Subject: Powered hand and wrist exoskeleton for our therapy trials

Hello,

We run a rehabilitation lab and need a servo-driven exoskeleton for the right hand and wrist. Our patients can't close or lift the hand by themselves. We expect to order 12 a year, for indoor sessions. Parts and shop work should come to about €900 each.

It must help the wearer hold a half-litre bottle, 0.5 kg shared over five digits, and carry it at the wrist. Each finger should bend at least 40 degrees at the knuckle and again at the middle joint, with the thumb closing against them. The wrist should move at least 25 degrees each way from straight. No finger may be forced backward past straight, whatever the controller commands.

Many patients have stiff fingers, so the hand must be laid in, not pushed into anything closed. Apart from straps, the palm and finger pads stay free. What the patient wears should weigh under 700 g and end within 230 mm behind the wrist joint, so that the elbow can bend.

Fit it to this hand:
- The index knuckle is 92 mm ahead of the wrist joint. With the fingers slightly spread, the knuckles are 27.5, 27.5 and 26 mm apart.
- Knuckle to middle joint is 42 mm, and middle to end joint 31.5 mm; on the little finger 34.5 and 21 mm.
- The fingers are 19 mm wide at the middle joint and 17 mm at the end joint, the little finger 16 and 14.5 mm, the thumb 21 mm.

Our control box stays on the table. It supplies 5 V at up to 7 A and six 50 Hz position signals with a common ground, and has the stop button.

Kind regards

---

**A bottle in newtons**

Half a kilogram over five digits is 0.1 kg, or 0.98 N, at each pad. At the wrist I take the bottle 140 mm ahead of the joint, and 0.4 kg of hand plus 0.3 kg of mechanism at 70 mm: 0.69 + 0.48 = 1.17 N m. The wearer can't help, so the drives must hold both loads steadily.

**Fifteen joints, six signals**

Four fingers have three joints each, the thumb two and the wrist one. A servo on every joint would need 15 signals where the box has six, and 14 micro servos on the digits would weigh 188 g against 67 g for five. So each digit gets one servo and its joints are coupled.

Tendons could couple them, but a tendon only pulls. Opening would need a second tendon or a spring, and a spring would take its force out of a grip of barely 1 N. Rigid links push and pull, and can stand on the back of the hand, which leaves the palm free.

**A knuckle with no room for a hinge**

The knuckles lie side by side with flesh between them, so no hinge pin can sit on their axis. Instead, a lever (36 mm) and a guide link (15 mm), both pinned to an anchor on the hand shell, swing the first finger shell about the wearer's knuckle. Its centre wanders by about 3 mm, which the soft band takes up.

From the rack, a pushrod turns a 49 mm rocker. A 40 mm drag link carries the motion to the lever's top. From there a bridge, steadied by a 25 mm stay, works the middle shell through an 11 mm short link and the end shell through a 44 mm tip link. The bridge is one piece, so one servo bends all three joints: the knuckle from 8 to 57 degrees, the middle joint from 8 to 65. The little finger keeps the knuckle linkage and has shorter parts beyond it. The thumb has the same scheme with one shell fewer.

**Racks that fit between the fingers**

The finger racks need up to 30 mm of stroke. A 12-tooth module 1 pinion would have to turn 30/6 = 5 rad, or 286 degrees, too much for a micro servo. With 20 teeth it turns about 170. A pinion of 11 mm outer radius and a rack whose back is 15 mm from the axis take 26 mm of the 28 mm between servos.

The servo gives 0.06 N m steadily and 0.18 N m stalled: 6 N and 18 N at the rack. The thumb needs only 17 mm of stroke, so its 12-tooth pinion suits, and gives 10 N steadily.

A rib in the servo block runs in a closed groove in each finger rack. The groove's ends stop the rack 0.3 mm beyond the servo's range, while the finger is still bent. The thumb and wrist racks meet stop screws.

**Lifting the wrist**

The chosen standard servo gives about 0.7 N m steadily on 5 V. On the hinge itself it would fall short of 1.17 N m. So a 30-tooth pinion drives a rack along the cuff, and a 27 mm link pushes the hand about 64 mm from the hinge.

The worst place is full extension, where the link's lever arm shrinks to 29 mm. There the servo must give 1.17/0.0294 × 0.953 × 0.015 = 0.57 N m before friction. The rack travels 62 mm, which is 236 degrees of pinion. A 180 degree servo would reach only 47 mm, so I use a 270 degree one.

A stalled wrist servo puts 140 N on the pinion. In PLA that would be 140/(9.6 × 1 × 0.36) = 41 MPa in a tooth, close to the 45 MPa or so at which it breaks. Repeated stalls would wear it out, since the board's fuse only ends lasting ones. A stripped tooth drops the wearer's hand, and so would a plastic servo horn inside the pinion, with a hub wall of only 1.2 mm. So this pinion is milled from aluminium and sits on an aluminium horn, and its rack is milled from acetal, which bears about 65 MPa against 140/(9.6 × 1 × 0.48) = 30; that adds shop cost.

**Shells the hand is laid into**

Each digit shell is an arch open toward the palm, with a 6 mm hook-and-loop band under it. Walls are 1.6 mm. Clear widths are 20.4 and 18.4 mm at the finger joints, 17.4 and 16 mm on the little finger, and 23 mm on the thumb. Neighbouring ears at the middle joints pass with 1.1 mm between them, so their rims are ramped and their pins sunk. The hand shell and cuff have foam liners and 20 mm straps.

**Forty-eight shapes, twelve sets**

The design has 48 different plastic shapes besides the link pins and the wrist rack. Even at €1,000 a mould, tooling would be €48,000, or €4,000 for each unit in the first year. Filament printing in PLA needs no moulds, and the €900 aim settles it.

Printing shapes the parts:
- Most forked links lie on edge, so that the layers run along both cheeks. Finger end shells stand on end, so that each layer is a whole arch.
- Pivot bores are drilled in line to 3.1 mm for 3 mm pins, with 0.25 mm between one link and the next.
- Micro servo pinions are broached, because the spline is finer than the nozzle.
- The 63 link pins are turned from acetal. Their clip grooves are only 0.65 mm wide and 0.35 mm deep.
- The wrist pinion and its rack are milled. The rack's stop groove has round ends, for a 2.5 mm cutter.

The liners are cut from foam sheet. Servos, tape, screws, clips and plugs are bought.

**Wires across a moving wrist**

An FR4 board on the cuff is to give each servo its own resettable fuse; the fuses aren't drawn yet. All six stalled draw 2.7 + 5 × 0.8 = 6.7 A, within the supply's 7 A. The five digit leads cross the wrist between two ties, which are 113 mm apart at full flexion. I leave 124 mm of lead in a loop there.

**Putting it together and taking it apart**

1. The cuff gets its liner, wrist rack, servo, pinion and board.
2. Each finger is pinned up on its anchor, which then slides into a glued dovetail on the hand shell.
3. The servo block goes on over the racks. A peg in a round hole and one in a slot locate it, so its four screws only clamp. With the fingers closed, gauge pins of 2 mm time racks and pinions. The index rack can't be pinned through and is set by depth, its tail 18.5 mm from the deck's rear edge.
4. The hand is hung on the wrist bushes and linked. Then come the thumb drive, plugs and straps.

For service, the link pins come out once their clips are off, and the finger pinions' screws are reached through holes in the deck.

**Check against the brief**

- **Grip, 0.98 N a pad:** missed at one end of the fingers' travel; elsewhere to be tested, since friction takes its share. The fingertip moves up to about 7.2 mm for each mm of rack, so 6/7.2 = 0.83 N is available steadily. I estimate the servo up to 18% over its steady torque in the last 1.5 mm of stroke, before friction. Stall torque is three times higher, so it will hold briefly. The digit servos must be geared slower, to give more than 0.98 × 7.2 × 0.01 = 0.071 N m steadily at no more than 0.8 A stalled; how much more, a friction test must show, on the linkage and on the pads, since an upright bottle hangs on friction and needs more than 0.98 N.
- **Wrist load:** 0.57 of 0.7 N m at the worst place, before friction; to be tested.
- **Finger bend, 40 degrees:** met, 49 at the knuckle and 56 or 57 at the middle joint.
- **Thumb closing against the fingers:** missed with the fingers more than half closed, since the signal limits keep the thumb nearly open there. Up to that point its joints can bend by 40 and 54 degrees; how well it opposes the fingers round a bottle is to be tested.
- **Wrist, 25 degrees each way:** met, 30.
- **No backward bending:** met by the rack stops. Their 0.3 mm lets the tip go 0.3 × 7.2 = 2.2 mm further at most, under 3 of the 8 degrees left at the middle joint.
- **Laid in, palm free:** met; only bands and straps cross the palm side, though the end bands cover 6 mm of each digit's pad side.
- **Fit to the hand:** met, with at least 1.4 mm spare width at every digit joint, and knuckle spacing across the hand and joint distances within 0.2 mm of yours.
- **Mass under 700 g:** estimated at 500 g. Solid prints could bring it to about 640 g without the covers; to be weighed with them.
- **Behind the wrist, 230 mm:** met, 201 mm.
- **Supply and signals:** six signals, met; 6.7 of 7 A by nominal stall currents, which must be measured, as only 4% is spare. Your stop button cuts the 5 V to all six servos.
- **€900:** not costed. Printing, hobby servos and shared pins serve it; the milled wrist gearing adds to the cost. Parts and shop work must be priced before release.
- **Indoor sessions:** PLA softens at about 60 °C, well above room heat. How warm the loaded servos make their block must be measured; if it softens, it needs a more heat-proof plastic.

Weak spots remain. With the fingers more than half closed, the thumb meets the side of the index. No stop prevents that, so a sheet of signal limits goes with each unit, and holds the thumb within a tenth of its travel from open there. A controller that ignores it will drive the thumb into the index. So the thumb's mount on the hand shell must be re-aimed, until its path clears the index and meets the finger pads. The pinions and racks of the thumb and the wrist are uncovered. They can nip a fingertip, so both pairs need printed covers that clear the racks' full travel, and that need is missed so far. The wrist servo's lead runs close round its pinion and must first find another path. The covers' shape must also leave room for the wrist rack's head, which sweeps 62 mm, and for the thumb's rocker, which swings over its pinion.

The model that follows has neither these covers, nor the board's fuses, nor the re-aimed thumb, nor the slower digit servos. No patient should wear it before the covers, the fuses and the thumb are done; the servos can wait for the first grip tests.

design.py (build123d, millimetres) builds the pieces and their assembly, and ends with product, the parts list, where each made piece names the folder of its shop programs. Its other words: bodies: what moves as one, the first standing still; joins: how the copies of a body hold; joints: a tree, each at 0 in the pose drawn; loops: pins that close a linkage; couples: gears, screws, belts and cables; cables: drawn only; order: each copy with the way it comes from, and how far; show: about six seconds of the product at work; stands: false if it is held, hung or bolted down; mounted: what a wall, door or bench holds; yearly: how many are made in a year; spec: the ratings, loads, sizes and flows of such a product; drives: what moves each axis; tools: tool points with their payload. Part 1 of 3:

FILE: design.py
"""Printed five-finger hand and wrist exoskeleton for a right hand.

x runs along the hand, y from its back toward the palm, z from the little finger to the thumb.
The deck that the finger racks slide on is y = 0.
"""

import math
from functools import cache

from build123d import *


# ---------------------------------------------------------------- links and pivots
PIN_D, BORE_D, EYE_D = 3, 3.1, 6.4
ROD_BORE_D, BORE_LEAD = 3.2, 0.3  # for the printed pins in the racks; the chamfer at each mouth of a bore
HEAD_D, HEAD_H, PIN_CHAMFER = 4.8, 1.2, 0.4
CLIP = (2.3, 6, 0.6)  # E-clip DIN 6799 2.3 at a pin's far end: groove, outside, thickness
CLIP_GAP, GROOVE_W, PIN_END = 0.15, 0.65, 1.2  # from the fork to the groove; the groove; the pin beyond it
PLAY = 0.25  # between printed faces that slide
TONGUE = 2  # half the thickness of a link in the middle layer
NARROW = (2.25, 4.75)  # inner and outer face of a cheek beside a tongue
WIDE = (5, 7.5)  # the same for a cheek outside a narrow fork
BAR_W, BAR_R, FORK_R = 5, 1.7, 1.5
EDGE, LEAD_IN = 0.7, 0.4  # chamfers on cheeks and on eyes
ROCKER_BEND = {"finger": -3.5, "thumb": 0}  # a finger's rocker is bent back, to clear the guide link when closed
KNEE_D, NOSE_D = 7, 8  # depth of the finger's bridge at E and of its anchor at K, where they are bent most

# Pivots of a finger in its own plane, about the wearer's knuckle O; the first shell turns about O within about 3 mm, which its strap takes up.
# A rocker root, P pushrod, B rocker tip, C and D lever, K and L guide link, E and G bridge, F H I shell posts, T tip.
FINGER = {
    "O": (0, 0), "C": (27.5, -44.5), "D": (14.5, -21.5),
    "A": (-12, -21), "P": (-27, -37.5), "B": (-4, -69.5),
    "J": (13, -11.5),
    "K": (5, -14), "L": (0, -28.5), "E": (47.5, -33), "F": (34, -12), "G": (54.5, -9), "H": (45, -3),
    "I": (82, 25), "PIP": (40, 12.5), "DIP": (65.5, 31), "T": (75.5, 42),
}
# The little finger has the same knuckle linkage, and shorter shells and links beyond it
LITTLE = {**FINGER, "E": (45, -31.5), "F": (30.5, -11.5), "G": (47.5, -9.5), "H": (37.5, -4.5), "I": (66, 17.5), "PIP": (33, 10.5), "DIP": (50, 23), "T": (59.5, 33.5)}
# The same for the thumb, about its servo's axis. J and K stand 17 mm and more off the wearer's knuckle O.
THUMB = {
    "O": (45, 22), "A": (13.5, 12.5), "B": (-12.5, -20), "C": (21.5, -28.5), "D": (41.5, -7),
    "P": (8.5, 2.5),
    "J": (46.5, 3.5),  # as on the fingers
    "K": (38.5, 6), "L": (28, -4), "E": (47, -24.5), "F": (62, -2.5), "I": (89.5, -4), "PIP": (77, 12), "T": (97, 12),
}
PIVOTS = {"finger": FINGER, "little": LITTLE, "thumb": THUMB}
# The lever's swing about J, open and closed. It bends a finger's knuckle from 8 to 57 degrees, its middle joint from 8 to 65
# and its end joint from 11 to 32; the thumb's knuckle goes through 40 degrees and its end joint from 13 to 67.
SWING = {"finger": (-21, 91), "little": (-21, 91), "thumb": (-12, 88)}

# knuckle: where O lies; swing: as worn; eye: the pushrod's pin in the rack's post; locked: a screw holds that pin
FINGERS = {
    "index": dict(knuckle=(110, 16.5, 97), swing=0, eye=(53, -12, 94), servo=98, locked=False),
    "middle": dict(knuckle=(115, 19, 69.5), swing=12, eye=(68, -11.5, 72), servo=70, locked=True),
    "ring": dict(knuckle=(109, 23.5, 42), swing=56, eye=(66, -6.5, 47), servo=42, locked=True),
    "little": dict(knuckle=(102, 31, 16), swing=48, eye=(60, -4, 23), servo=14, locked=False),
}
THUMB_EYE = (-41.5, -2, -8)
THUMB_SERVO, THUMB_YAW, THUMB_RISE = (35, 7, 133), 8, 4
THUMB_OFFSET = 34  # from the underside of the servo's ears to the plane of the links
THUMB_ROLL, THUMB_ROLL_AT = 15, 20  # that plane leans toward the palm, about a line along the rack at this y

# ---------------------------------------------------------------- finger and thumb shells
# They are open toward the palm, so that the digit is laid in; each has a band of hook-and-loop tape.
SHELL_WALL, SHELL_HEM, SHELL_DEPTH = 1.6, 3, 24
JOINT_W = {"finger": {"PIP": 20.4, "DIP": 18.4}, "little": {"PIP": 17.4, "DIP": 16}, "thumb": {"PIP": 23}}  # clear width at the wearer's joints
CRESTS = {  # height of each shell's back over the digit's axis, at its rear and at its front
    "finger": {"first": (12.4, 11.6), "middle": (11.6, 10.6), "end": (10.6, 10)},
    "little": {"first": (11.8, 10.6), "middle": (10.6, 9.8), "end": (9.8, 9.4)},
    "thumb": {"first": (14, 12.4), "end": (12, 11.2)},
}
END_SHELL = {"finger": (15.5, 2), "little": (15.5, 2), "thumb": (24.5, 7)}  # its length at the hem, and how far its front slants back
TAPE_AT = {"finger": {"first": 29, "middle": 17, "end": 10.5}, "little": {"first": 22, "middle": 10.5, "end": 10.5}, "thumb": {"first": 21, "end": 19.5}}
TAPE_W, TAPE_T, TAPE_BAR, TAPE_TAB = 6, 0.8, (4.6, 7), 10  # the tape; the bar that it is folded round, and the width of that bar's tab
STRUT = {"finger": ((17.5, -22), (21.5, -12)), "little": ((17, -22), (19.5, -11.5)), "thumb": ((13.5, -23), (15.5, -13))}  # its knee and its foot
STRUT_D = 8
EAR_D, EAR_T, EAR_GAP = 11, 1.4, 0.2
THUMB_EAR = (2.6, 14, 4.4)  # the thumb has room for thicker inner ears: thickness, and length and end width of the rib behind each
EAR_RAMP = (2, 0.9)  # run and rise of the outer ear's rim, on which a neighbour's ear slides past
SIDE_PIN_D, SIDE_HEAD_D, SIDE_SUNK = 4, 5.4, 0.1  # countersunk below the ear's face
SIDE_GLUED_D, SIDE_BORE_D = 4.1, 4.2

# ---------------------------------------------------------------- gears and racks
MODULE, PRESSURE, BACKLASH = 1, 20, 0.25
PITCH = math.pi * MODULE
FINGER_TEETH = 20
THUMB_TEETH, THUMB_SHIFT, WRIST_TEETH = 12, 0.3, 30
PINION_FACE = (11.1, 15.4)  # above the underside of a micro servo's ears
HORN_SCREW_HOLE = 2.2
RACK_T, RACK_BACK = 6.25, 15  # thickness on the deck; from the servo's axis to the rack's back
RACK_TAIL = 12.5  # x of a finger rack's tail when the finger is closed
OVERTRAVEL = 0.3  # from the end of a servo's range to its rack's stop
RIB = (14, 28, 1.6, 1.8)  # guide and stop rib in the servo block: from, to, width, height
RIB_Z, RIB_LEAD, TOOTH_LEAD = 12.4, 0.4, 0.7
# With the finger closed, 2 mm gauge pins pass through the deck into rack and pinion, and time them while the block goes on
TIMING_D, TIMING_RACK, TIMING_PINION = 2.2, (22, 13), 6
TIMING_NOTCH = 5  # width of the notch in the wall of the liner's seat, round the little rack's gauge pin
POST_L, POST_HALF, POST_LOCK, POST_TOP, POST_SKIN, POST_MOUTH = 7, 5.5, 9, 6, 1.2, 3.6
LOCK_AT, LOCK_GROOVE = 5.8, 0.5  # the screw that bears on the pin, below the pushrod's eye
THUMB_RACK = (-45, 16, 11.5)  # from, to, back
THUMB_RAIL, THUMB_STOP_X, THUMB_STOP_BOSS = 2, 8, 4.5
POST_RELIEF = 1  # the thumb servo's posts stand back from the rack's post

# ---------------------------------------------------------------- servos
MICRO = dict(length=22.8, width=12.2, ears=32.3, ear=2.5, holes=(27.8, 0), hole=2, up=6.8, down=15.9, axis=6.1,
             collar=(11.6, 4), cover=5.6, spline=(4.8, 3, 21), screw=2, wire=1.1)
STANDARD = dict(length=40.4, width=20, ears=54.5, ear=2.5, holes=(49.5, 10), hole=4.4, up=10, down=26.7, axis=10.1,
                collar=(13, 1.6), cover=10, spline=(5.9, 3.8, 25), screw=3, wire=1.3)
SERVO_X, SERVO_Y = 16.7, -16
SPLINE_DEPTH = 0.25
TAPPING_D, PILOT_D, CLEAR_D = 2.2, 1.7, 2.4
SHORT_SCREW, LONG_SCREW = 6.5, 9.5
EAR_SCREW, EAR_PILOT = 8, (1.6, 6.5)  # the micro servos' 2 mm screws: length; diameter and depth of their holes

# ---------------------------------------------------------------- hand shell and servo block
HAND_WALL, HAND_TOP = 2.8, 116.5
DECK = (-6, 83, 14, 16)  # from x, to x, depth, lower edge
BLOCK = (-6, 29.5, 13.5)  # from x, to x, height
BLOCK_SCREWS = [(1, 89), (1, 33), (26.3, 88), (26.3, 32)]  # x, z
BLOCK_SCREW_HOLE = 2.8  # wide, so that the pegs alone locate the block
BLOCK_PEGS, PEG_D, PEG_L = [(1, 104), (1, 20)], 3, 2.5  # the first stands in a round hole, the second in a slot that points at it
PEG_HOLE, PEG_DEPTH, PEG_LEAD, PEG_SLOT = PEG_D + 0.2, PEG_L + 0.5, 0.5, 4.2  # width, depth and mouth chamfer of both, and the slot's length
# Outer line of the shell at each x, as (y, z) from the thumb's edge round the back to the little finger's edge.
HAND_ROWS = {
    -6: [(64, 110), (42, 110), (26, 110), (11, 106), (3, 92), (1.5, 64), (3, 38), (11, 16), (26, 7), (42, 6), (64, 6)],
    40: [(64, 110), (42, 110), (25, 110.5), (9, 107), (2, 94), (1, 66), (3, 42), (11, 19), (25, 8), (42, 6), (64, 6)],
    83: [(64, 108), (42, 110), (23, 111), (8, 108), (1, 96), (0.5, 68), (4.5, 43), (12, 18), (24, 6), (40, 3.5), (64, 5)],
    120: [(64, 108), (42, 110), (23, 111), (9, 108), (3.5, 96), (5, 69), (9.5, 42), (17.5, 14), (28, 2), (42, 0.5), (64, 3)],
}
HAND_SIDE = [(-6, -5), (-6, 44), (44, 44), (62, 31), (117, 27), (117, -5)]  # x, y: the edge toward the palm
THUMB_BED = (54, 18)  # x, y: so far the deck's edge runs down to carry the thumb's rack
DECK_CORNER = (50, 23)  # x, z: cut away under the little finger's rocker
HAND_CORNER = (112.5, 27.6, 4)  # x, y and radius of the rounded corner beside the index knuckle
HAND_FRONT = [(HAND_CORNER[0], 125), (HAND_CORNER[0], 106), (115, 88), (116.5, 82), (116.5, 57), (115, 47), (106.5, 30), (104, -5)]  # x, z: the edge at the knuckles
HOOD_ROWS = [(6.5, 21), (15, 17.8), (26, 12.8), (38, 10.4)]  # thumb hood: x, y of its crest
HOOD_HALF, HOOD_HEM = 16.5, 29
ANCHOR = (-24, -5, -16.5, -13.5)  # its dovetail: from x, to x, top, bottom
DOVETAIL_HALF, PIN_ROOM, LAND_HALF, LUG_D = 5.9, 7.1, 8, 9
HAND_LINER = (31, 76, 29, 92, 8)  # from x, to x, from z, to z, thickness
DECK_T, DECK_R = 3, 2

# ---------------------------------------------------------------- wrist and cuff (about the cuff's origin, x along the forearm)
CUFF_AT = (-12, 40, 58)
WRIST_AT = (20, 36, 58)  # the side hinges lie on the wearer's wrist, 92 mm behind the index knuckle
WRIST_FLEXED, WRIST_STRAIGHT, WRIST_RANGE = 24, 12, 30  # the deck's angle to the forearm, as worn and with a straight wrist; the range each way
WRIST_EAR_D, WRIST_EAR_T, WRIST_HALF = 16, 3.5, 48
CUFF_EAR_T, WRIST_BORE_D, INSERT_D = 5, 6.2, 4  # M3 heat-set inserts
WRIST_BUSH = (6, WRIST_EAR_T + 2 * PLAY, 10, 1.6)  # diameter and length of its shank and of its flange
CUFF_ROWS = [(-170, 50.5, 0), (-20, 44, 0), (-12, 44, 1.2)]  # x, half width, flare
CUFF_BACK, CUFF_R, CUFF_ARC, CUFF_WALL, CUFF_RIM = 27, 72.4, 22, 2.4, 7
CUFF_LINER = (-165, -28, 20, 10)  # from x, to x, half angle, thickness
CUFF_NOTCHES = [(-23, -38, 1), (-20.5, 19.5, 28.5)]  # to x, from z, to z: room for the racks' tails when the wrist is extended
CUFF_RIBS = (-107, -97, 5, 9)  # from x, to x, count, degrees apart
STRAP_W, STRAP_T, LOOP_BAR, LOOP_W = 20, 1.2, 4, 32
CUFF_STRAPS, STRAP_Y = (-72, -118, -153), 15.5
PALM_X, PALM_BELLY = 88, 7  # the palm strap lies just behind the knuckles
PALM_BARS, PALM_ROOTS = [(28, 109.5), (38, 4)], [(22, 109.6), (26, 6.3)]  # y, z of its two bars, and of where their posts leave the shell
WRIST_SERVO = (-63, -51, -12)  # under the wrist pinion
WRIST_BAR = (8.4, 7.5, 65)  # width, thickness, reach
WRIST_RACK = (-110, 8.5, -28.5, 0.8, 10.4)  # tail, nose, back, underside and top of the teeth
WRIST_HEAD = (-11, -0.5, -37.5, -7)  # x where the teeth end; rear face and top of the arm to the link; z where that arm leaves the head
SERVO_FIT = 0.1  # from the wrist servo's ears to the shoulders that set its mesh
WRIST_GUIDE, WRIST_STOP = (-110, -50), (-84, -31.6)
KEEL, GUIDE_FLOOR = 3, 6  # the rack's keel, which the guide's lip holds, and the wall under it
WRIST_LINK_PIN = (3, -44)
HAND_LUG, LINK_Z = (-9, -21), 37
LUG_SIDE = [(-5, -21), (-12.5, -21), (-14, -11), (-6, -1), (-5, -1)]  # that lug, on the servo block's rear
LINK_EYE_D, LINK_CHEEK, LINK_WEB, BOLT_HOLE = 8, (2.45, 7.45), (10, 13.5), 3.2
HORN = (12, 4.5, 2)  # reach, width and thickness of the horn's arms
WRIST_PINION_FACE = (12.8, 22.4)
HORN_TOP, PINION_WEB = 16.6, 1.5
PINION_CAP = (13, 0.4)  # over the horn screw

# ---------------------------------------------------------------- board (x along the forearm, y up the cuff's shoulder)
BOARD, BOARD_CORNER = (40, 36, 1.6), 1
BOARD_AT = (-62, 14, 39.4, 42)  # x, up the shoulder, out from the forearm's axis, tilt
BOARD_SCREWS = [(12, 12), (-14, -13)]
HEADER_PITCH, HEADER_H, PLUG_H = 2.54, 2.54, 14
SERVO_HEADER = (9, -1.5)
SERVO_HEADERS = [(SERVO_HEADER[0], SERVO_HEADER[1] + (k - 2.5) * HEADER_PITCH) for k in range(6)]
SIGNAL_HEADER, SIGNAL_PINS = (-10, 0), 7
SUPPLY_PADS = {"plus": (-2, 9.5), "minus": (17, 15)}
HEADER_HOLE, SUPPLY_HOLE = 1, 1.6
SUPPLY_WIRE, SUPPLY_PITCH, SUPPLY_PLUG_L, RIBBON_WIRE = 1.8, 5, 13, 1.27
TIE_BUNDLES = (6.4, 5.4)
SADDLE_AT, SADDLE_W, SADDLE_BAR = (-36, 14, 1), 2.6, (-2.3, 0.65)  # the supply wires are tied down on it


# ================================================================ the mechanism's geometry
def heading(v):
    return math.degrees(math.atan2(v.Y, v.X))


def along(a, b):
    """The frame of a link: origin at a, x toward b."""
    return Location(Vector(a), (0, 0, heading(Vector(b) - Vector(a))))


def local(pins, a, b, name):
    """Where a pivot lies in the frame of the link from a to b."""
    return (Vector(pins[name]) - Vector(pins[a])).rotate(Axis.Z, -heading(Vector(pins[b]) - Vector(pins[a])))


def span(pins, a, b):
    return math.dist(pins[a], pins[b])


@cache
def pose(kind, swing):
    """All pivots of a digit whose lever has swung so far."""
    pins = PIVOTS[kind]
    now = {name: Vector(pins[name]) for name in "AJK"}

    def carry(a, b, *names):
        for name in names:
            now[name] = now[a] + local(pins, a, b, name).rotate(Axis.Z, heading(now[b] - now[a]))

    def meet(a, b, name):
        r, s, gap = span(pins, a, name), span(pins, b, name), (now[b] - now[a]).length
        x = (r * r - s * s + gap * gap) / (2 * gap)
        y = math.copysign(math.sqrt(r * r - x * x), local(pins, a, b, name).Y)
        now[name] = now[a] + Vector(x, y).rotate(Axis.Z, heading(now[b] - now[a]))

    now["D"] = now["J"] + (Vector(pins["D"]) - now["J"]).rotate(Axis.Z, swing)
    carry("J", "D", "C")
    meet("A", "C", "B")
    carry("A", "B", "P")
    meet("K", "D", "L")
    carry("L", "D", "O", "F", "PIP")
    meet("C", "F", "E")
    if kind == "thumb":
        meet("E", "PIP", "I")
        carry("PIP", "I", "T")
    else:
        carry("C", "E", "G")
        meet("G", "PIP", "H")
        carry("PIP", "H", "DIP")
        meet("G", "DIP", "I")
        carry("DIP", "I", "T")
    return now


def kind_of(digit):
    return digit if digit in PIVOTS else "finger"


def worn(digit):
    return pose(kind_of(digit), 0 if digit == "thumb" else FINGERS[digit]["swing"])


def eye_of(digit):
    """The pushrod's pin in the rack, in the digit's own plane."""
    place = THUMB_DRIVE * Pos(THUMB_EYE) if digit == "thumb" else Pos(FINGERS[digit]["eye"])
    return (FRAMES[digit].inverse() * place).position


def rod_length(digit):
    reach = worn(digit)["P"] - eye_of(digit)
    return math.hypot(reach.X, reach.Y)


def stroke(digit):
    """How far the rack goes from where it stands, to open and to close."""
    eye, ends = eye_of(digit), [pose(kind_of(digit), swing)["P"] for swing in SWING[kind_of(digit)]]
    return [p.X - math.sqrt(rod_length(digit) ** 2 - (p.Y - eye.Y) ** 2) - eye.X for p in ends]


THUMB_TURN = Rot(0, 0, THUMB_YAW) * Rot(0, -THUMB_RISE, 0) * Rot(-90, 0, 0)
FRAMES = {name: Pos(finger["knuckle"]) for name, finger in FINGERS.items()}
THUMB_DRIVE = Pos(THUMB_SERVO) * THUMB_TURN * Pos(0, 0, THUMB_OFFSET)
FRAMES["thumb"] = THUMB_DRIVE * Pos(0, THUMB_ROLL_AT, 0) * Rot(THUMB_ROLL, 0, 0) * Pos(0, -THUMB_ROLL_AT, 0)
SERVOS = {name: Pos(SERVO_X, SERVO_Y, finger["servo"]) * Rot(-90, 0, 0) for name, finger in FINGERS.items()}
SERVOS["thumb"] = Pos(THUMB_SERVO) * THUMB_TURN
THUMB_STOP = Pos(THUMB_STOP_X, THUMB_RACK[2] - THUMB_RAIL - PLAY - THUMB_STOP_BOSS, PINION_FACE[1] - THUMB_OFFSET + 2.5) * Rot(90, 0, 0)
FOREARM = Pos(CUFF_AT) * Rot(0, 0, -WRIST_FLEXED)
BOARD_SEAT = Rot(90 - BOARD_AT[3], 0, 0) * Pos(*BOARD_AT[:3])
HINGE, LUG_PIN = ((Vector(at) - Vector(CUFF_AT)).rotate(Axis.Z, WRIST_FLEXED) for at in (WRIST_AT, (*HAND_LUG, LINK_Z)))
WRIST_TURNS = [WRIST_STRAIGHT + side * WRIST_RANGE - WRIST_FLEXED for side in (-1, 1)]
RACK_PIN = Vector(*WRIST_LINK_PIN, LUG_PIN.Z)
LINK_LENGTH = (LUG_PIN - RACK_PIN).length


def wrist_stroke():
    """How far the wrist rack goes from where it stands, to extend and to flex the hand."""
    ends = [HINGE + (LUG_PIN - HINGE).rotate(Axis.Z, turn) for turn in WRIST_TURNS]
    return [p.X - math.sqrt(LINK_LENGTH**2 - (p.Y - RACK_PIN.Y) ** 2) - RACK_PIN.X for p in ends]


def ear_holes(servo):
    middle, (apart, across) = servo["axis"] - servo["length"] / 2, servo["holes"]
    return sorted({(middle + i * apart / 2, j * across / 2) for i in (-1, 1) for j in (-1, 1)})


def spline_top(servo):
    return servo["up"] + servo["collar"][1] + servo["spline"][1]


def cuff_half(x):
    (x0, half0, _), (x1, half1, _) = CUFF_ROWS[:2]
    return half0 + (half1 - half0) * (x - x0) / (x1 - x0)


# ================================================================ features that several pieces share
def block(x, y, z, mode=Mode.ADD):
    """A box between two limits on each axis."""
    with Locations((sum(x) / 2, sum(y) / 2, sum(z) / 2)):
        return Box(abs(x[1] - x[0]), abs(y[1] - y[0]), abs(z[1] - z[0]), mode=mode)


def bores(points, d=BORE_D):
    """Holes along z, right through."""
    with Locations(*points):
        Cylinder(d / 2, 40, mode=Mode.SUBTRACT)


def lead_ins(builder, d=BORE_D):
    """A chamfer at every mouth of the pivot bores."""
    chamfer(builder.edges().filter_by(GeomType.CIRCLE).filter_by(lambda e: e.is_closed and abs(2 * e.radius - d) < 0.01), BORE_LEAD)


def layer(sketch, low, high, edge=0.0):
    """A sketch raised between two heights, with chamfered edges."""
    with BuildPart() as plate:
        extrude(Pos(0, 0, low) * sketch, amount=high - low, dir=(0, 0, 1))
        if edge:
            levels = plate.edges().group_by(Axis.Z)
            chamfer(levels[0] + levels[-1], edge)
    return plate.part


def cheeks(sketch, faces, edge=0.0):
    """The same outline on both sides of the middle layer."""
    plate = layer(sketch, *faces, edge)
    return [plate, plate.moved(Pos(0, 0, -sum(faces)))]


def disc(at, d):
    with BuildSketch() as outline:
        with Locations(Vector(at)):
            Circle(d / 2)
    return outline.sketch


def strip(a, b, width):
    a, b = Vector(a), Vector(b)
    with BuildSketch() as outline:
        with Locations(along((a + b) / 2, b)):
            SlotCenterToCenter((b - a).length, width)
    return outline.sketch


def taper(a, a_d, b, b_d):
    """Two round ends of different diameters, and the tangents between them."""
    a, b = Vector(a), Vector(b)
    lean = math.degrees(math.acos((a_d - b_d) / 2 / (b - a).length))
    left, ahead, right = ((b - a).normalized().rotate(Axis.Z, turn) / 2 for turn in (lean, 0, -lean))
    with BuildSketch() as outline:
        with BuildLine():
            rear = ThreePointArc(a + left * a_d, a - ahead * a_d, a + right * a_d)
            front = ThreePointArc(b + right * b_d, b + ahead * b_d, b + left * b_d)
            Line(rear @ 1, front @ 0)
            Line(front @ 1, rear @ 0)
        make_face()
    return outline.sketch


def outline_of(points, radius=0.0):
    with BuildSketch() as outline:
        with BuildLine():
            Polyline(*points, close=True)
        make_face()
        if radius:
            fillet(outline.vertices(), radius)
    return outline.sketch


def eye(at=(0, 0)):
    return layer(disc(at, EYE_D), -TONGUE, TONGUE, LEAD_IN)


def bar(a, b, width=BAR_W):
    """A link's shank, nearly round, from a to b."""
    with BuildPart() as shank:
        with BuildSketch(Plane.YZ.offset(a[0])):
            with Locations(a[1:]):
                RectangleRounded(width, 2 * TONGUE, BAR_R)
        extrude(amount=math.dist(a, b), dir=Vector(b) - Vector(a))
    return shank.part


@cache
def fork(faces, depth, shoulder):
    """Two rounded cheeks round a pin at the origin; their stem lies toward -x."""
    inner, outer = faces
    with BuildPart() as part:
        for x, width, half in ((-depth - shoulder, BAR_W - 0.6, TONGUE - 0.3), (-depth - 1, BAR_W + 0.2, outer), (0, BAR_W + 0.2, outer)):
            with BuildSketch(Plane.YZ.offset(x)):
                RectangleRounded(width, 2 * half, FORK_R)
        loft(ruled=True)
        with BuildSketch(Plane.XZ):
            RectangleRounded(2 * depth, 2 * inner, 1)
        extrude(amount=EYE_D, both=True, mode=Mode.SUBTRACT)
        add(cheeks(disc((0, 0), EYE_D), faces, LEAD_IN))
    return part.part


def fork_at(x, facing, faces, depth, shoulder):
    return fork(faces, depth, shoulder).moved(Pos(x, 0, 0) * Rot(0, 0, 0 if facing > 0 else 180))


def gear_outline(teeth, shift=0.0):
    """Involute teeth; one of them points along +x."""
    pitch_r = MODULE * teeth / 2
    base_r = pitch_r * math.cos(math.radians(PRESSURE))
    root_r, tip_r = pitch_r - (1.25 - shift) * MODULE, pitch_r + (1 + shift) * MODULE
    thick = PITCH / 2 + 2 * shift * MODULE * math.tan(math.radians(PRESSURE)) - BACKLASH / 2

    def involute(r):
        angle = math.acos(min(base_r / r, 1))
        return math.tan(angle) - angle

    def point(r, tooth, side):
        half = thick / (2 * pitch_r) + involute(pitch_r) - involute(r)
        return Vector(r, 0).rotate(Axis.Z, 360 * tooth / teeth + side * math.degrees(half))

    start_r = max(base_r, root_r)
    with BuildSketch() as wheel:
        with BuildLine():
            for k in range(teeth):
                for side in (-1, 1):
                    ThreePointArc(*[point(r, k, side) for r in (start_r, (start_r + tip_r) / 2, tip_r)])
                    if start_r > root_r:
                        Line(point(root_r, k, side), point(start_r, k, side))
                Line(point(tip_r, k, -1), point(tip_r, k, 1))
                Line(point(root_r, k, 1), point(root_r, k + 1, -1))
        make_face()
    return wheel.sketch


def spline_corners(servo):
    """Tips and roots of the teeth on a servo's output."""
    d, _, teeth = servo["spline"]
    return [Vector(d / 2 - SPLINE_DEPTH * (k % 2), 0).rotate(Axis.Z, 180 * k / teeth) for k in range(2 * teeth)]


def rack_outline(start, end, gap_at, line, back):
    """A rack along x with its pitch line at y = line; the teeth point away from its back, and one gap lies at gap_at."""
    way, lean = math.copysign(MODULE, line - back), math.tan(math.radians(PRESSURE))
    half, root, tip = PITCH / 4 - BACKLASH / 4, line - 1.25 * way, line + way
    foot, crown = half + 1.25 * MODULE * lean, half - MODULE * lean
    first, last = math.ceil((start + foot + 0.2 - gap_at) / PITCH - 0.5), math.floor((end - foot - 0.2 - gap_at) / PITCH - 0.5)
    teeth = [(gap_at + (k + 0.5) * PITCH + dx, y) for k in range(first, last + 1) for dx, y in ((-foot, root), (-crown, tip), (crown, tip), (foot, root))]
    return outline_of([(start, back), (start, root), *teeth, (end, root), (end, back)])


def strap_loop(x, y0, y1, z):
    """Two posts from y0 and a bar at y1, for 20 mm hook-and-loop tape."""
    with BuildPart() as loop:
        block((x - LOOP_W / 2, x + LOOP_W / 2), (y0, y1 + LOOP_BAR / 2), (z - LOOP_BAR / 2, z + LOOP_BAR / 2))
        fillet(loop.edges().filter_by(Axis.Z).group_by(Axis.Y)[-1], 2)
        block((x - STRAP_W / 2 - 1, x + STRAP_W / 2 + 1), (y0, y1 - LOOP_BAR / 2), (z - LOOP_BAR, z + LOOP_BAR), Mode.SUBTRACT)
        chamfer(loop.faces().sort_by(Axis.Z)[0].edges() + loop.faces().sort_by(Axis.Z)[-1].edges(), 0.6)
    return loop.part


# ================================================================ links
def pushrod(digit):
    length, jog = rod_length(digit), eye_of(digit).Z
    depth, shoulder = (17, 4) if digit == "thumb" else (9, 3.5)
    with BuildPart() as rod:
        for x, z in ((0, jog), (4.5, jog), (length - depth - shoulder, 0), (length - depth - 1, 0)):
            with BuildSketch(Plane.YZ.offset(x)):
                with Locations((0, z)):
                    RectangleRounded(BAR_W, 2 * TONGUE, BAR_R)
        loft(ruled=True)
        add(eye((0, 0)).moved(Pos(0, 0, jog)))
        add(fork_at(length, 1, NARROW, depth, shoulder))
        for x, d in ((0, ROD_BORE_D), (length, BORE_D)):
            bores([(x, 0)], d)
            lead_ins(rod, d)
    return rod.part


def rocker(kind):
    pins = PIVOTS[kind]
    tip, push = (local(pins, "A", "B", name) for name in "BP")
    knee = Vector(0.6 * tip.X, ROCKER_BEND[kind])
    shank = (tip - knee).length
    with BuildPart() as link:
        with BuildSketch():
            add(outline_of([(0, 0), knee, push]))
            offset(amount=EYE_D / 2 - 0.2)
        extrude(amount=TONGUE, both=True)
        fillet(link.edges().group_by(Axis.Z)[0] + link.edges().group_by(Axis.Z)[-1], 1.3)
        add([eye(), eye(push)])
        with Locations(along(knee, tip)):
            add([bar((0, 0, 0), (shank - 8.5, 0, 0)), fork_at(shank, 1, NARROW, 7.5, 5)])
        bores([(0, 0), push, tip])
        lead_ins(link)
    return link.part


def forked_link(length, depth):
    """An eye at the origin, a shank and a narrow fork."""
    with BuildPart() as link:
        add(eye())
        add(bar((0, 0, 0), (length - depth - 1, 0, 0)))
        add(fork_at(length, 1, NARROW, depth, 4))
        bores([(0, 0), (length, 0)])
        lead_ins(link)
    return link.part


def lever(kind):
    pins = PIVOTS[kind]
    length, heel = span(pins, "D", "C"), local(pins, "D", "C", "J")
    with BuildPart() as link:
        add(fork_at(0, -1, WIDE, 12.5, 5.5))
        add(cheeks(strip((0, 0), heel, BAR_W), WIDE, EDGE))
        add(cheeks(disc(heel, EYE_D), WIDE, LEAD_IN))
        add(bar((14, 0, 0), (length, 0, 0)))
        add(eye((length, 0)))
        bores([heel, (0, 0), (length, 0)])
        lead_ins(link)
    return link.part


def guide_link(kind):
    length = span(PIVOTS[kind], "K", "L")
    with BuildPart() as link:
        add(layer(strip((0, 0), (length, 0), EYE_D - 0.4), -TONGUE, TONGUE, LEAD_IN))
        bores([(0, 0), (length, 0)])
        lead_ins(link)
    return link.part


def twin_link(length, slots):
    """A flat link with a slot at each end."""
    with BuildPart() as link:
        with BuildSketch(Plane.YZ):
            RectangleRounded(BAR_W + 0.2, 2 * NARROW[1], FORK_R)
        extrude(amount=length)
        for x in (0, length):
            add(layer(disc((x, 0), EYE_D), -NARROW[1], NARROW[1], LEAD_IN))
        with BuildSketch(Plane.XZ):
            for x, depth in zip((0, length), slots):
                with Locations((x, 0)):
                    RectangleRounded(2 * depth, 2 * NARROW[0], 0.4)
        extrude(amount=EYE_D, both=True, mode=Mode.SUBTRACT)
        bores([(0, 0), (length, 0)])
        lead_ins(link)
    return link.part


def bridge(pins):
    """Shank from C to E and two curved arms on to G."""
    # In one piece, so that one servo bends all three joints
    knee, end = local(pins, "C", "G", "E"), local(pins, "C", "G", "G")
    with BuildPart() as link:
        with Locations(along((0, 0), knee)):
            add(fork_at(0, -1, WIDE, 5.5, 4.5))
            add(layer(taper((8.5, 0), BAR_W, (knee.length, 0), KNEE_D), -TONGUE, TONGUE, EDGE))
        with BuildSketch() as arm:
            with BuildLine():
                bow = SagittaArc(knee, end, -2.5)
            SlotArc(bow, BAR_W)
        add(cheeks(arm.sketch, WIDE, EDGE))
        for at in (knee, end):
            add(cheeks(disc(at, EYE_D), WIDE, LEAD_IN))
        add(layer(taper(knee, KNEE_D, bow @ 0.36, BAR_W - 0.6), -TONGUE, TONGUE, EDGE))
        add(layer(disc(bow @ 0.36, BAR_W - 1), -WIDE[1] + 1, WIDE[1] - 1))
        bores([(0, 0), knee, end])
        lead_ins(link)
    return link.part


def make_finger_bridge():
    return bridge(FINGER)


def make_little_bridge():
    return bridge(LITTLE)


def make_thumb_bridge():
    length = span(THUMB, "C", "E")
    with BuildPart() as link:
        add(fork_at(0, -1, WIDE, 9.5, 4.5))
        add(bar((11, 0, 0), (length, 0, 0)))
        add(eye((length, 0)))
        bores([(0, 0), (length, 0)])
        lead_ins(link)
    return link.part


def make_thumb_tip_link():
    length = span(THUMB, "E", "I")
    with BuildPart() as link:
        add(fork_at(0, -1, WIDE, 15, 11))
        add(bar((17, 0, 0), (length - 7, 0, 0)))
        add(fork_at(length, 1, NARROW, 6, 9))
        bores([(0, 0), (length, 0)])
        lead_ins(link)
    return link.part


def make_index_pushrod():
    return pushrod("index")


def make_middle_pushrod():
    return pushrod("middle")


def make_ring_pushrod():
    return pushrod("ring")


def make_little_pushrod():
    return pushrod("little")


def make_thumb_pushrod():
    return pushrod("thumb")


def make_finger_rocker():
    return rocker("finger")


def make_thumb_rocker():
    return rocker("thumb")


def make_finger_drag_link():
    return forked_link(span(FINGER, "B", "C"), 9)


def make_thumb_drag_link():
    return forked_link(span(THUMB, "B", "C"), 9)


def make_finger_lever():
    return lever("finger")


def make_thumb_lever():
    return lever("thumb")


def make_finger_guide_link():
    return guide_link("finger")


def make_thumb_guide_link():
    return guide_link("thumb")


def make_finger_stay():
    return twin_link(span(FINGER, "F", "E"), (12, 9.5))


def make_thumb_stay():
    return twin_link(span(THUMB, "F", "E"), (6, 8.6))


def make_finger_short_link():
    return twin_link(span(FINGER, "H", "G"), (4, 4))


def make_finger_tip_link():
    return forked_link(span(FINGER, "G", "I"), 7)


def make_little_stay():
    return twin_link(span(LITTLE, "F", "E"), (10, 9.5))


def make_little_short_link():
    return twin_link(span(LITTLE, "H", "G"), (4, 4))


def make_little_tip_link():
    return forked_link(span(LITTLE, "G", "I"), 7)


def knuckle_nose(kind, root):
    """The beam from the point root that carries the lever's heel; it is slotted for the guide link's swing."""
    pins = PIVOTS[kind]
    with BuildPart() as nose:
        with BuildSketch():
            add([strip(root, pins["K"], NOSE_D), taper(pins["K"], NOSE_D, pins["J"], EYE_D)])
        extrude(amount=NARROW[1], both=True)
        with BuildSketch():
            Polygon(pins["K"], *[pose(kind, swing)["L"] for swing in SWING[kind]], align=None)
            offset(amount=EYE_D / 2 + 0.2)
            add(taper(pins["A"], LUG_D + 3, Vector(pins["A"]) + Vector(LUG_D, -2.5), EYE_D + 1))
        extrude(amount=NARROW[0], both=True, mode=Mode.SUBTRACT)
    return nose.part


def rocker_lugs(at, foot):
    """Two round-topped lugs for the rocker's root, standing on y = foot."""
    with BuildSketch() as side:
        add(disc(at, LUG_D))
        with Locations((at[0], (at[1] + foot) / 2)):
            Rectangle(LUG_D, foot - at[1])
    return cheeks(side.sketch, NARROW)


def make_knuckle_anchor():
    x0, x1, top, bottom = ANCHOR
    with BuildPart() as anchor:
        with BuildSketch(Plane.YZ.offset(x0)):
            Polygon((top, -NARROW[1]), (bottom, -DOVETAIL_HALF), (bottom, DOVETAIL_HALF), (top, NARROW[1]), align=None)
        extrude(amount=x1 - x0)
        add(rocker_lugs(FINGER["A"], top + 1))
        add(knuckle_nose("finger", (FINGER["A"][0], FINGER["A"][1] + 0.3)))
        bores([FINGER[name] for name in "AKJ"])
        lead_ins(anchor)
    return anchor.part


# ================================================================ shells of the fingers and the thumb
def ear_faces(kind, joint, outer):
    low = JOINT_W[kind][joint] / 2
    high = low + (THUMB_EAR[0] if kind == "thumb" else EAR_T)
    return (high + EAR_GAP, high + EAR_GAP + EAR_T) if outer else (low, high)


def shell_ends(kind):
    """The two joints that each shell lies between."""
    if kind == "thumb":
        return {"first": ("O", "PIP"), "end": ("PIP", "T")}
    return {"first": ("O", "PIP"), "middle": ("PIP", "DIP"), "end": ("DIP", "T")}


def shell_half(kind, part, x):
    """Half a shell's width over its skin; the middle shell narrows with the finger."""
    ends = shell_ends(kind)[part]
    widths = [JOINT_W[kind][joint] for joint in ends if joint in JOINT_W[kind]]
    return (widths[0] + (widths[-1] - widths[0]) * x / span(PIVOTS[kind], *ends)) / 2 + SHELL_WALL


def finger_room(kind, part, ends, inset):
    """An arch with straight sides between two x, so far inside a shell's skin."""
    with BuildPart() as room:
        for x, crest in zip(ends, CRESTS[kind][part]):
            with BuildSketch(Plane.YZ.offset(x)):
                with Locations(((SHELL_DEPTH - crest) / 2, 0)):
                    SlotOverall(SHELL_DEPTH + crest - 2 * inset, 2 * (shell_half(kind, part, x) - inset))
        loft(ruled=True)
    return room.part


def sleeve(kind, part, side):
    """The arch over a digit, cut to its outline from the side, with a slotted tab for the tape under each hem."""
    x, ends = TAPE_AT[kind][part], (min(side)[0] - 1, max(side)[0] + 1)
    with BuildPart() as arch:
        add(finger_room(kind, part, ends, 0))
        add(finger_room(kind, part, ends, SHELL_WALL), mode=Mode.SUBTRACT)
        with BuildSketch():
            add(outline_of(side, 0.9))
            with Locations((x, TAPE_BAR[1] / 2)):
                RectangleRounded(TAPE_TAB, TAPE_BAR[1], 1.2)
            with Locations((x, TAPE_BAR[0])):
                Rectangle(TAPE_W + 0.6, TAPE_T + 0.6, align=(Align.CENTER, Align.MAX), mode=Mode.SUBTRACT)
        extrude(amount=20, both=True, mode=Mode.INTERSECT)
    return arch.part


def inner_ears(kind, joint, x):
    low, high = ear_faces(kind, joint, False)
    add(cheeks(taper((x, 0), EAR_D, (x - THUMB_EAR[1], 0), THUMB_EAR[2]) if kind == "thumb" else disc((x, 0), EAR_D), (low, high)))
    add([layer(disc((x, 0), EAR_D + 1), -low, low), *cheeks(disc((x, 0), EAR_D + 1), (high, high + 1))], mode=Mode.SUBTRACT)
    bores([(x, 0)], SIDE_GLUED_D)


def outer_ears(kind, joint):
    """Ramped all round, and countersunk for the side pins."""
    (low, high), (run, rise) = ear_faces(kind, joint, True), EAR_RAMP
    wall, clear, sink = JOINT_W[kind][joint] / 2 + 0.3, EAR_D / 2 + 0.4, (SIDE_HEAD_D - SIDE_PIN_D) / 2 + SIDE_SUNK + 0.1
    bores([(0, 0)], 2 * clear)
    with BuildPart(mode=Mode.PRIVATE) as ears:
        with BuildSketch(Plane.XZ):
            Polygon((0, low), (EAR_D / 2, low), (EAR_D / 2, high - rise), (EAR_D / 2 - run, high), (0, high), align=None)
        revolve(axis=Axis.Z)
        with BuildPart() as neck:
            for x, top in ((2, high), (7.5, high), (12, wall + 0.7)):
                with BuildSketch(Plane.YZ.offset(x)):
                    Polygon((-3.6, wall), (2.9, wall), (2.9, (wall + top) / 2 + 0.3), (1.4, top), (-1.6, top), (-3.6, (wall + top) / 2 + 0.3), align=None)
            loft(ruled=True)
            Cylinder(clear, 2 * low, mode=Mode.SUBTRACT)
        with Locations((0, 0, high)):
            CounterSinkHole(SIDE_BORE_D / 2, SIDE_BORE_D / 2 + sink, counter_sink_angle=90)
        mirror(about=Plane.XY)
    add(ears.part)


def post(top, foot, crest):
    """A tongue from a shell's crest, between the two x of foot, up to an eye."""
    with BuildSketch() as side:
        Polygon((foot[0], 1.1 - crest), (top.X - 2.2, top.Y), (top.X + 2.2, top.Y), (foot[1], 1.1 - crest), align=None)
    add([layer(side.sketch, -TONGUE, TONGUE), eye(top)])
    bores([top])


def first_shell(kind, start):
    """Carries the lever at D and the guide link at L on a strut that arches over the anchor's nose, and the stay at F."""
    pins, (knee, foot), (opened, closed) = PIVOTS[kind], STRUT[kind], SWING[kind]
    end = span(pins, "O", "PIP")
    saddle, tail, stay = (local(pins, "O", "PIP", name) for name in "DLF")
    states = [pose(kind, opened + (closed - opened) * share) for share in (0, 0.35, 1)]
    roots, heels = ([local(state, "O", "PIP", name) for state in states] for name in "KJ")
    with BuildPart() as shell:
        with BuildSketch() as strut:
            add([strip(tail, saddle, EYE_D), taper(saddle, EYE_D + 0.4, knee, STRUT_D), strip(knee, foot, STRUT_D)])
        extrude(amount=NARROW[1], both=True)
        chamfer(shell.edges().group_by(Axis.Z)[0] + shell.edges().group_by(Axis.Z)[-1], LEAD_IN)
        add(finger_room(kind, "first", (start - 1, end + 1), SHELL_WALL - 0.2), mode=Mode.SUBTRACT)
        add(sleeve(kind, "first", [(start, -16), (end - 8.5, -16), (end, 0), (end, SHELL_HEM), (start + 6, SHELL_HEM), (start + 3, -2)]))
        for room in [disc(tail, 11), *[strip(tail, roots[k], EYE_D + 0.5) for k in (0, -1)]]:  # room for the guide link, open and closed
            add(layer(room, -NARROW[0], NARROW[0]), mode=Mode.SUBTRACT)
        for room in [taper(roots[0], NOSE_D + 0.8, heels[0], EYE_D + 0.6), strip(heels[0], heels[1], EYE_D + 0.8)]:  # and for the anchor's nose
            add(layer(room, -WIDE[1] - PLAY, WIDE[1] + PLAY), mode=Mode.SUBTRACT)
        post(stay, (stay.X - 7, stay.X + 2.5), CRESTS[kind]["first"][1] + 0.3)
        inner_ears(kind, "PIP", end)
        bores([saddle, tail])
        lead_ins(shell)
    return shell.part


def middle_shell(kind):
    end, top = span(PIVOTS[kind], "PIP", "DIP"), local(PIVOTS[kind], "PIP", "DIP", "H")
    with BuildPart() as shell:
        add(sleeve(kind, "middle", [(-8.5, -16), (end - 8.5, -16), (end, 0), (end, SHELL_HEM), (0, SHELL_HEM), (0, 0)]))
        outer_ears(kind, "PIP")
        post(top, (-5, 3.5), CRESTS[kind]["middle"][0])
        inner_ears(kind, "DIP", end)
        lead_ins(shell)
    return shell.part


def end_shell(kind, start):
    joint = shell_ends(kind)["end"][0]
    (end, slant), top = END_SHELL[kind], local(PIVOTS[kind], joint, "T", "I")
    with BuildPart() as shell:
        add(sleeve(kind, "end", [(start, -16), (end - slant, -16), (end, -3), (end, SHELL_HEM), (0, SHELL_HEM), (0, 0)]))
        outer_ears(kind, joint)
        post(top, (top.X - 3.5, top.X + 4.5), CRESTS[kind]["end"][1] + 0.3)
        lead_ins(shell)
    return shell.part


def make_finger_first_shell():
    return first_shell("finger", 8)


def make_little_first_shell():
    return first_shell("little", 8)


def make_thumb_first_shell():
    return first_shell("thumb", 4)


def make_finger_middle_shell():
    return middle_shell("finger")


def make_little_middle_shell():
    return middle_shell("little")


def make_finger_end_shell():
    return end_shell("finger", -5)


def make_little_end_shell():
    return end_shell("little", -3)


def make_thumb_end_shell():
    return end_shell("thumb", 4)


# ================================================================ pins
def link_pin(half):
    """Headed, for a fork of this half width; an E-clip in its groove keeps it in without pinching the fork."""
    groove = -half - CLIP_GAP
    with BuildPart() as pin:
        add([layer(disc((0, 0), HEAD_D), half, half + HEAD_H), layer(disc((0, 0), PIN_D), groove - GROOVE_W - PIN_END, half)])
        chamfer(pin.edges().group_by(Axis.Z)[0] + pin.edges().group_by(Axis.Z)[-1], PIN_CHAMFER)
        with BuildSketch(Plane.XY.offset(groove)):
            Circle(PIN_D)
            Circle(CLIP[0] / 2, mode=Mode.SUBTRACT)
        extrude(amount=-GROOVE_W, mode=Mode.SUBTRACT)
    return pin.part


def make_short_pin():
    return link_pin(NARROW[1])


def make_long_pin():
    return link_pin(WIDE[1])


def dowel(length):
    with BuildPart() as pin:
        with Locations((0, 0, POST_HALF - POST_SKIN - length / 2)):
            Cylinder(PIN_D / 2, length)
        chamfer(pin.edges().sort_by(Axis.Z)[-1], 0.3)
    return pin.part


def make_rod_pin():
    return dowel(2 * POST_HALF - POST_SKIN)


def make_locked_rod_pin():
    """With a groove for the tip of its lock screw."""
    r = PIN_D / 2
    with BuildPart() as pin:
        add(dowel(POST_HALF + POST_LOCK - POST_SKIN))
        with BuildSketch(Plane.XZ):
            with Locations((0, -LOCK_AT)):
                Polygon((r - LOCK_GROOVE, -0.4), (r, -0.4 - LOCK_GROOVE), (r, 0.4 + LOCK_GROOVE), (r - LOCK_GROOVE, 0.4), align=None)
        revolve(axis=Axis.Z, mode=Mode.SUBTRACT)
    return pin.part


def hinge_pin(d, length, head_d, head_h):
    with BuildPart() as pin:
        Cylinder(head_d / 2, head_h, align=(Align.CENTER, Align.CENTER, Align.MIN))
        Cylinder(d / 2, length, align=(Align.CENTER, Align.CENTER, Align.MAX))
        chamfer(pin.edges().sort_by(Axis.Z)[0], 0.3)
    return pin.part


def make_side_pin():
    """Its countersunk head's face lies on z = 0."""
    r, head, length = SIDE_PIN_D / 2, SIDE_HEAD_D / 2, 2 * EAR_T + EAR_GAP - SIDE_SUNK
    with BuildPart() as pin:
        with BuildSketch(Plane.XZ):
            Polygon((0, 0), (0, -length), (r, -length), (r, r - head), (head, 0), align=None)
        revolve(axis=Axis.Z)
        chamfer(pin.edges().filter_by(GeomType.CIRCLE).sort_by(Axis.Z)[0], 0.3)
    return pin.part


def make_wrist_bush():
    """Screwed to the cuff's ear; the hand shell's ear turns on it."""
    with BuildPart() as bush:
        add(hinge_pin(*WRIST_BUSH))
        bores([(0, 0)], BOLT_HOLE)
    return bush.part


# ================================================================ racks and pinions
def rod_post(place, hole):
    """Slot for the pushrod's eye and blind hole for its pin, between two heights, cut into a rack's post."""
    mouth = outline_of([(-POST_L / 2, -POST_MOUTH), (0, -POST_MOUTH), (POST_L, -9), (POST_L, 5.5), (0, POST_MOUTH), (-POST_L / 2, POST_MOUTH)])
    add(layer(mouth, -NARROW[0], NARROW[0]).moved(place), mode=Mode.SUBTRACT)
    add(layer(disc((0, 0), ROD_BORE_D), *hole).moved(place), mode=Mode.SUBTRACT)

def finger_rack(digit):
    """About the pushrod's pin in x, the deck in y and the servo's axis in z."""
    finger = FINGERS[digit]
    x, y, z = finger["eye"]
    z, (back, ahead) = z - finger["servo"], stroke(digit)
    line = MODULE * FINGER_TEETH / 2
    tail, below = RACK_TAIL - x - ahead, max(POST_LOCK if finger["locked"] else POST_HALF, z - line + MODULE)
    with BuildPart() as rack:
        side = rack_outline(tail, -POST_L / 2, SERVO_X - x - ahead, line, RACK_BACK)
        extrude(Plane.XZ.offset(PLAY) * side, amount=RACK_T, dir=(0, -1, 0))
        block((-POST_L / 2, POST_L / 2), (-PLAY - RACK_T, -PLAY), (z - below, RACK_BACK))
        block((-POST_L / 2, POST_L / 2), (y - POST_TOP, -PLAY), (z - below, z + POST_HALF))
        rod_post(Pos(0, y, z), (-below, POST_HALF - POST_SKIN))
        if y + POST_MOUTH > -1:  # an eye that runs close to the deck leaves the slot no floor
            block((-POST_L / 2, POST_L / 2), (y, 0), (z - NARROW[0], z + NARROW[0]), Mode.SUBTRACT)
        groove = (RIB[0] - x - ahead - OVERTRAVEL, RIB[1] - x - back + OVERTRAVEL)  # its ends are the stops
        block(groove, (-PLAY - RACK_T, -2 * PLAY - RACK_T + RIB[3] + PLAY), (RIB_Z - RIB[2] / 2 - PLAY, RIB_Z + RIB[2] / 2 + PLAY), Mode.SUBTRACT)
        with Locations(Pos(TIMING_RACK[0] - x - ahead, 0, TIMING_RACK[1]) * Rot(-90, 0, 0)):
            Hole(TIMING_D / 2, 2.5)
        if finger["locked"]:
            with Locations(Pos(0, y - POST_TOP, z - LOCK_AT) * Rot(90, 0, 0)):
                Hole(PILOT_D / 2, POST_TOP)
    return rack.part


def make_index_rack():
    return finger_rack("index")


def make_middle_rack():
    return finger_rack("middle")


def make_ring_rack():
    return finger_rack("ring")


def make_little_rack():
    return finger_rack("little")


def make_thumb_rack():
    """In the frame of the thumb's drive."""
    x0, x1, back = THUMB_RACK
    near, far = (z - THUMB_OFFSET for z in PINION_FACE)
    _, y, z = THUMB_EYE
    with BuildPart() as rack:
        add(layer(rack_outline(x0 + POST_L, x1, 0, MODULE * (THUMB_TEETH / 2 + THUMB_SHIFT), back), near, far))
        block((x0, x1), (back - THUMB_RAIL, back), (near - THUMB_RAIL, far + 2 * THUMB_RAIL))
        block((x0, x0 + POST_L), (y - POST_TOP, back), (near, z + POST_HALF))
        rod_post(Pos(THUMB_EYE) * Rot(THUMB_ROLL, 0, 0), (POST_SKIN - POST_HALF, POST_HALF + 2))
        room, (drawn, pushed) = TAPPING_D / 2 + OVERTRAVEL, stroke("thumb")
        ends = (THUMB_STOP_X - pushed - room, THUMB_STOP_X - drawn + room)  # notch for the stop screw
        block(ends, (back - THUMB_RAIL, back), (far + 1, far + 2 * THUMB_RAIL), Mode.SUBTRACT)
    return rack.part


def make_wrist_rack():
    """In the forearm's frame."""
    tail, nose, back, low, high = WRIST_RACK
    line, pin, (drawn, pushed) = WRIST_SERVO[1] + MODULE * WRIST_TEETH / 2, RACK_PIN, wrist_stroke()
    neck, heel, top, root = WRIST_HEAD
    with BuildPart() as rack:
        add(layer(rack_outline(tail, neck, WRIST_SERVO[0], line, back), low, high))
        block((tail, heel), (line + 1.25 * MODULE, back), (low - KEEL, low))
        extrude(Plane.XZ.offset(-back) * outline_of([(neck, low), (nose, low), (nose, low + 2), (heel + 2, high), (neck, high)]), amount=back - line + MODULE, dir=(0, -1, 0))
        add(layer(outline_of([(heel, back), (nose, back), (nose, top), (nose - 4, pin.Y + 2), (heel, pin.Y + 2)]), root, low + 2))
        block((heel, nose), (top, back), (pin.Z - LINK_CHEEK[0] + PLAY, root))
        add(layer(strip(((heel + nose) / 2, top + 2), (pin.X, pin.Y), LINK_EYE_D), pin.Z - LINK_CHEEK[0] + PLAY, pin.Z + LINK_CHEEK[0] - PLAY))
        add(layer(disc((pin.X, pin.Y), BOLT_HOLE), pin.Z - 3, pin.Z + 3), mode=Mode.SUBTRACT)
        (x, y), room = WRIST_STOP, TAPPING_D / 2 + OVERTRAVEL  # groove for the stop screw
        add(layer(strip((x - pushed, y), (x - drawn, y), 2 * room), low - KEEL, low - KEEL + LONG_SCREW - GUIDE_FLOOR + PLAY), mode=Mode.SUBTRACT)
    return rack.part


def micro_pinion(teeth, shift):
    """Its bore is broached to the micro servo's 4.8 mm, 21-tooth spline; the horn screw clamps its web."""
    with BuildPart() as pinion:
        add(layer(gear_outline(teeth, shift), *PINION_FACE))
        add(layer(outline_of(spline_corners(MICRO)), PINION_FACE[0], spline_top(MICRO)), mode=Mode.SUBTRACT)
        bores([(0, 0)], HORN_SCREW_HOLE)
    return pinion.part


def make_finger_pinion():
    """Its teeth are chamfered where they slide into mesh."""
    tip, end = MODULE * (FINGER_TEETH / 2 + 1), PINION_FACE[1]
    with BuildPart() as pinion:
        add(micro_pinion(FINGER_TEETH, 0))
        with BuildSketch(Plane.XZ):
            Polygon((tip - TOOTH_LEAD, end), (tip + 1, end - TOOTH_LEAD - 1), (tip + 1, end), align=None)
        revolve(axis=Axis.Z, mode=Mode.SUBTRACT)
        bores([(0, -TIMING_PINION)], TIMING_D)
    return pinion.part


def make_thumb_pinion():
    return micro_pinion(THUMB_TEETH, THUMB_SHIFT)


def horn_outline(grow=0.0):
    with BuildSketch() as cross:
        Circle(STANDARD["spline"][0] / 2 + 1.5 + grow)
        for angle in (0, 90):
            SlotOverall(2 * (HORN[0] + grow), HORN[1] + 2 * grow, rotation=angle)
    return cross.sketch


def make_wrist_pinion():
    low, high = WRIST_PINION_FACE
    with BuildPart() as pinion:
        add(layer(gear_outline(WRIST_TEETH), low, high))
        add(layer(horn_outline(0.15), low, HORN_TOP), mode=Mode.SUBTRACT)  # keyed on the servo's cross horn
        add(layer(disc((0, 0), 6.2), HORN_TOP + PINION_WEB, high), mode=Mode.SUBTRACT)
        add(layer(disc((0, 0), BOLT_HOLE), low, high), mode=Mode.SUBTRACT)
    return pinion.part


def make_wrist_link():
    with BuildPart() as link:
        add(cheeks(strip((0, 0), (LINK_LENGTH, 0), LINK_EYE_D), LINK_CHEEK, 1))
        block(LINK_WEB, (-2, 2), (-LINK_CHEEK[0], LINK_CHEEK[0]))
        bores([(0, 0), (LINK_LENGTH, 0)], BOLT_HOLE)
    return link.part


# ================================================================ hand shell, servo block, cuff
def hand_body(wall):
    """The outside of the hand shell, or with wall the room inside it."""
    faces = []
    for x, line in HAND_ROWS.items():
        points = [Vector(x, y, z) for y, z in line]
        ways = [(points[min(k + 1, len(points) - 1)] - points[max(k - 1, 0)]).normalized() for k in range(len(points))]
        points = [p + Vector(0, -way.Z, way.Y) * wall for p, way in zip(points, ways)]
        curve = Edge.make_spline(points, parameters=list(range(len(points))))
        faces.append(Face(Wire([curve, Edge.make_line(points[-1], points[0])])))
    with BuildPart() as body:
        loft(faces)
    return body.part


def hood_body(wall):
    """The hood over the thumb's base, in the thumb's frame."""
    with BuildPart() as body:
        for x, crest in HOOD_ROWS:
            with BuildSketch(Plane.YZ.offset(x)):
                with Locations((crest + 20, 0)):
                    RectangleRounded(40 - 2 * wall, 2 * (HOOD_HALF - wall), HOOD_HALF - 3 - wall)
        loft()
        split(bisect_by=Plane.XZ.offset(-HOOD_HEM - wall), keep=Keep.TOP)
    return body.part


def thumb_mount():
    """Bed and lips for the thumb's rack and the posts of its servo, in the frame of the thumb's drive."""
    near, far = (z - THUMB_OFFSET for z in PINION_FACE)
    seat, bed, lip = MICRO["ear"] - THUMB_OFFSET, THUMB_RACK[2] + PLAY, THUMB_RACK[2] - THUMB_RAIL - PLAY
    with BuildPart() as mount:
        block((-40, 19), (bed, 25), (near - 4.5, far + 6.5))
        block((HOOD_ROWS[0][0], 19), (bed + 6, 30), (far, -NARROW[0]))  # blends into the hood
        for x, _ in ear_holes(MICRO):
            ends = (x - 2.25 - 1.2 * (x < 0), x + 2.25 + 1.2 * (x > 0))
            with BuildPart() as pillar:
                block(ends, (-MICRO["width"] / 2, lip - 1.6), (seat, near - PLAY - POST_RELIEF))
                chamfer(pillar.edges().filter_by(Axis.Y).group_by(Axis.Z)[-1], 1)
            block(ends, (lip - 1.6, 19), (seat, near - PLAY))
        block((-16, 19), (lip - 1.6, bed), (far + PLAY, far + 6.5))
        block((THUMB_STOP_X - 3, THUMB_STOP_X + 3), (lip - THUMB_STOP_BOSS, lip), (far + PLAY, far + 6.5))
        block((-45, 40), (lip, bed), (near - THUMB_RAIL - PLAY, far + 2 * THUMB_RAIL + PLAY), Mode.SUBTRACT)
        with Locations(*[(x, 0, seat) for x, _ in ear_holes(MICRO)]):
            Cylinder(EAR_PILOT[0] / 2, 2 * EAR_PILOT[1], mode=Mode.SUBTRACT)
        with Locations(THUMB_STOP):
            Hole(PILOT_D / 2, LONG_SCREW + 1)
    return mount.part
